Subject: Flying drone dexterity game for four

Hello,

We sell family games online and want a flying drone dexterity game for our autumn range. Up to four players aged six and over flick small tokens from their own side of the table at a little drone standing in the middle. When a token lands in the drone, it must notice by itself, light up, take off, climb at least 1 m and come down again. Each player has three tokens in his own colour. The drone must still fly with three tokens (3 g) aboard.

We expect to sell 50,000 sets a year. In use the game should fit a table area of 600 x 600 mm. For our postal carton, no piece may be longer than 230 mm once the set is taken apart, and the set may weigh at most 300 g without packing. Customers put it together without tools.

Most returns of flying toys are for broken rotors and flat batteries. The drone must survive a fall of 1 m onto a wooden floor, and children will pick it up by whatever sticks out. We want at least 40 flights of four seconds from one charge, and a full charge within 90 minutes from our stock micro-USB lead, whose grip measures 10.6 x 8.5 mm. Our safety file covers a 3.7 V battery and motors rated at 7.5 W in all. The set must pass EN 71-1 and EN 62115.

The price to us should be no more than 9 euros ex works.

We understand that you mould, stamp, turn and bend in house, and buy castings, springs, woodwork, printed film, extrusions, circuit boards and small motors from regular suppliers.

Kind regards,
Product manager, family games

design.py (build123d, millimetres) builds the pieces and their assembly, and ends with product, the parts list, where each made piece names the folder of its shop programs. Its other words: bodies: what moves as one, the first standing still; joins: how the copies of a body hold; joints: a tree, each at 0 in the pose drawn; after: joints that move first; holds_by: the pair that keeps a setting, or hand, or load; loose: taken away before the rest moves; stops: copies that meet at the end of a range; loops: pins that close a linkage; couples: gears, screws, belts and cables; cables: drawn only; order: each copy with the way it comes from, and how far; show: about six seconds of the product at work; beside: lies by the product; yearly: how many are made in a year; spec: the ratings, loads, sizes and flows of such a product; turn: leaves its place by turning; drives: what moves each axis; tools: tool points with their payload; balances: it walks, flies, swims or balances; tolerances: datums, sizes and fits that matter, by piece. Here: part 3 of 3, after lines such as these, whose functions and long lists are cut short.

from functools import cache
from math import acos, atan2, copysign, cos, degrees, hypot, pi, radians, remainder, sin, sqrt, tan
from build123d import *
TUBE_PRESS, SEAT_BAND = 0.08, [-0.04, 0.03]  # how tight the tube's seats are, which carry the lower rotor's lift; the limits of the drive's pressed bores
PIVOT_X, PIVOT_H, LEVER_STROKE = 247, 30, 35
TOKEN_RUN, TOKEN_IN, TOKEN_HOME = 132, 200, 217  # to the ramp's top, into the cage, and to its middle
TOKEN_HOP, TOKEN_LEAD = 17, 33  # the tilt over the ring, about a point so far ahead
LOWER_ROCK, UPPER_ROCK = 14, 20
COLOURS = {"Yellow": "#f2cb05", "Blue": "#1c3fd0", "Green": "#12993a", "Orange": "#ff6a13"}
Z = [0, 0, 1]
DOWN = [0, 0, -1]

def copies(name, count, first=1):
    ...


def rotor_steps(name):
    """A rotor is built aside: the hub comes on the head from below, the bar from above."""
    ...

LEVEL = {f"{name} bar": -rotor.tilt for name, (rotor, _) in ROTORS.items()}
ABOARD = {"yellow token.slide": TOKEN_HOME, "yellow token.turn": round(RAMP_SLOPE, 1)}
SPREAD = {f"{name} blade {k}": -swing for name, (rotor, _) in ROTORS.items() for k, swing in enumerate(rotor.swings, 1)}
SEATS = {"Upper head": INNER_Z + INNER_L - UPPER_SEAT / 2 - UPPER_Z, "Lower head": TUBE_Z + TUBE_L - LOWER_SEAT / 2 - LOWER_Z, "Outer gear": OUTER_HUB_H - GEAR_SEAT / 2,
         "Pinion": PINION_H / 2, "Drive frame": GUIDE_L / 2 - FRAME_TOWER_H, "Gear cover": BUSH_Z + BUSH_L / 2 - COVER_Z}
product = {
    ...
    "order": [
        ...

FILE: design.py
        {"group": "inner shaft", "steps": [{"put": ["Inner shaft-1"]}, {"put": ["Inner gear-1"], "from": DOWN, "travel": 12}]},  # the gear is moulded on
        {"group": "outer shaft", "steps": [
            {"put": ["Outer shaft-1"]}, {"put": ["Outer gear-1"], "from": DOWN, "travel": 6}, {"put": ["Guide bush-1"], "from": DOWN, "travel": 4}]},
        {"group": "cover", "steps": [{"put": ["Gear cover-1"]}, {"put": ["Bush-1"], "from": DOWN, "travel": 9}]},
        *rotor_steps("lower"),
        *rotor_steps("upper"),
        # The drive is finished outside the cage. The lower rotor is pressed on with an anvil under the frame's tower (170 N), the upper with one under the inner shaft's foot (200 N).
        {"group": "drive", "steps": [
            {"put": ["Drive frame-1"]},
            {"put": ["Guide bush-3"], "from": DOWN, "travel": 16},
            {"put": ["@motor"], "from": DOWN, "travel": 25},
            {"put": ["Idler pin-1"], "from": Z, "travel": 12},
            {"put": ["@inner shaft"], "from": Z, "travel": 15},
            {"put": ["Idler-1"], "from": Z, "travel": 10},
            {"put": ["@outer shaft"], "from": Z, "travel": 60},
            {"put": ["@cover"], "from": Z, "travel": 60},
            {"put": copies("Cover screw", 3), "from": Z, "travel": 8},
            {"put": ["Dome-1"], "from": Z, "travel": 82},
            {"put": ["@lower rotor"], "from": Z, "travel": 55},
            {"put": ["@upper rotor"], "from": Z, "travel": 20}]},
        {"group": "board", "steps": [
            {"put": ["Board-1"]},
            {"put": ["Switch-1", "Switch knob-1"], "from": Z, "travel": 5},
            {"put": ["USB socket-1"], "from": Z, "travel": 5},
            {"put": ["Lead socket-1", "Motor socket-1"], "from": DOWN, "travel": 5}]},
        {"group": "floor", "steps": [{"put": ["Floor-1"]}, {"put": ["@board"], "from": DOWN, "travel": 8}, {"put": copies("Board screw", 2), "from": DOWN, "travel": 8}]},
        # The plugs pass the ceiling and the floor's slots on their leads, and are pushed home under the open board.
        {"group": "drone", "steps": [
            {"put": ["Cage-1"]},
            {"put": ["Emitter-1", "Cell tape-1"], "from": Z, "travel": 22},
            {"put": ["Cell-1"], "from": Z, "travel": 22},
            {"put": ["@drive"], "from": Z, "travel": 22},
            {"put": [*copies("Frame screw", 3), *copies("Dome screw", 2)], "from": DOWN, "travel": 40},
            {"put": copies("Pillar cover", 2), "from": DOWN, "travel": 36},
            {"put": ["@floor"], "from": DOWN, "travel": 5},
            {"put": ["Motor plug-1", "Lead plug-1"], "from": DOWN, "travel": 5},
            {"put": ["Cup-1"], "from": DOWN, "travel": 12},
            {"put": copies("Cup screw", 2), "from": DOWN, "travel": 18}]},
        *[step for k, colour in enumerate(COLOURS, 1) for step in (
            {"group": f"{colour} launcher", "steps": [{"put": [f"{colour} bracket-1"]}, {"put": [f"{colour} lever-1"], "from": Z, "travel": 35}]},
            {"group": f"{colour} ramp", "steps": [
                {"put": [f"Ramp-{k}"]}, {"put": [f"Track label-{k}"], "from": Z, "travel": 15}, {"put": [f"@{colour} launcher"], "from": Z, "travel": 20}]})],
        {"put": ["Hub-1"]},
        {"put": ["Ring-1", *copies("Panel", 4), *copies("Hub label", 4)], "from": Z, "travel": 15},
        *[{"put": [f"@{colour} ramp"], "from": DOWN, "travel": 25} for colour in COLOURS],
        {"put": ["@drone"], "from": Z, "travel": 20},
        {"put": [copy for colour in COLOURS for copy in copies(f"{colour} token", 3)], "from": Z, "travel": 45},
    ],
    "beside": [copy for colour in COLOURS for copy in copies(f"{colour} token", 2, 2)],
    "show": [
        {"move": LEVEL, "seconds": 0.3},
        {"move": SPREAD, "seconds": 0.5},
        {"move": {f"{colour.lower()} lever": 6 for colour in COLOURS}, "seconds": 0.15},
        {"move": {**{f"{colour.lower()} lever": LEVER_STROKE for colour in COLOURS}, **{f"{colour.lower()} token.slide": TOKEN_RUN for colour in COLOURS}}, "seconds": 0.5, "steady": True},
        {"move": {"yellow token.slide": 165, "yellow token.turn": TOKEN_HOP}, "seconds": 0.15, "steady": True},
        {"move": {"yellow token.slide": TOKEN_IN}, "seconds": 0.15, "steady": True},
        {"move": {**ABOARD, **{f"{colour.lower()} lever": 0 for colour in COLOURS}}, "seconds": 0.25},
        {"light": True, "seconds": 0.4},
        {"move": {"upper rotor": 360}, "seconds": 0.6, "steady": True},
        {"move": {"upper rotor": 1440, "flight": 200}, "seconds": 1.4, "steady": True},
        {"move": {"upper rotor": 2160, "upper bar": -UPPER_ROCK - 8, "lower bar": -LOWER_ROCK - 6}, "seconds": 0.8, "steady": True},
        {"move": {"upper rotor": 3240, "flight": 0, **LEVEL}, "seconds": 1.4, "steady": True},
    ],
    "tolerances": {piece: {"features": [{"at": [0, 0, round(z, 2)], "size": SEAT_BAND}]} for piece, z in SEATS.items()},
    "spec": {"size": [530, 530, None], "grams": 245, "volts": 3.7, "watts": 7.5},
}
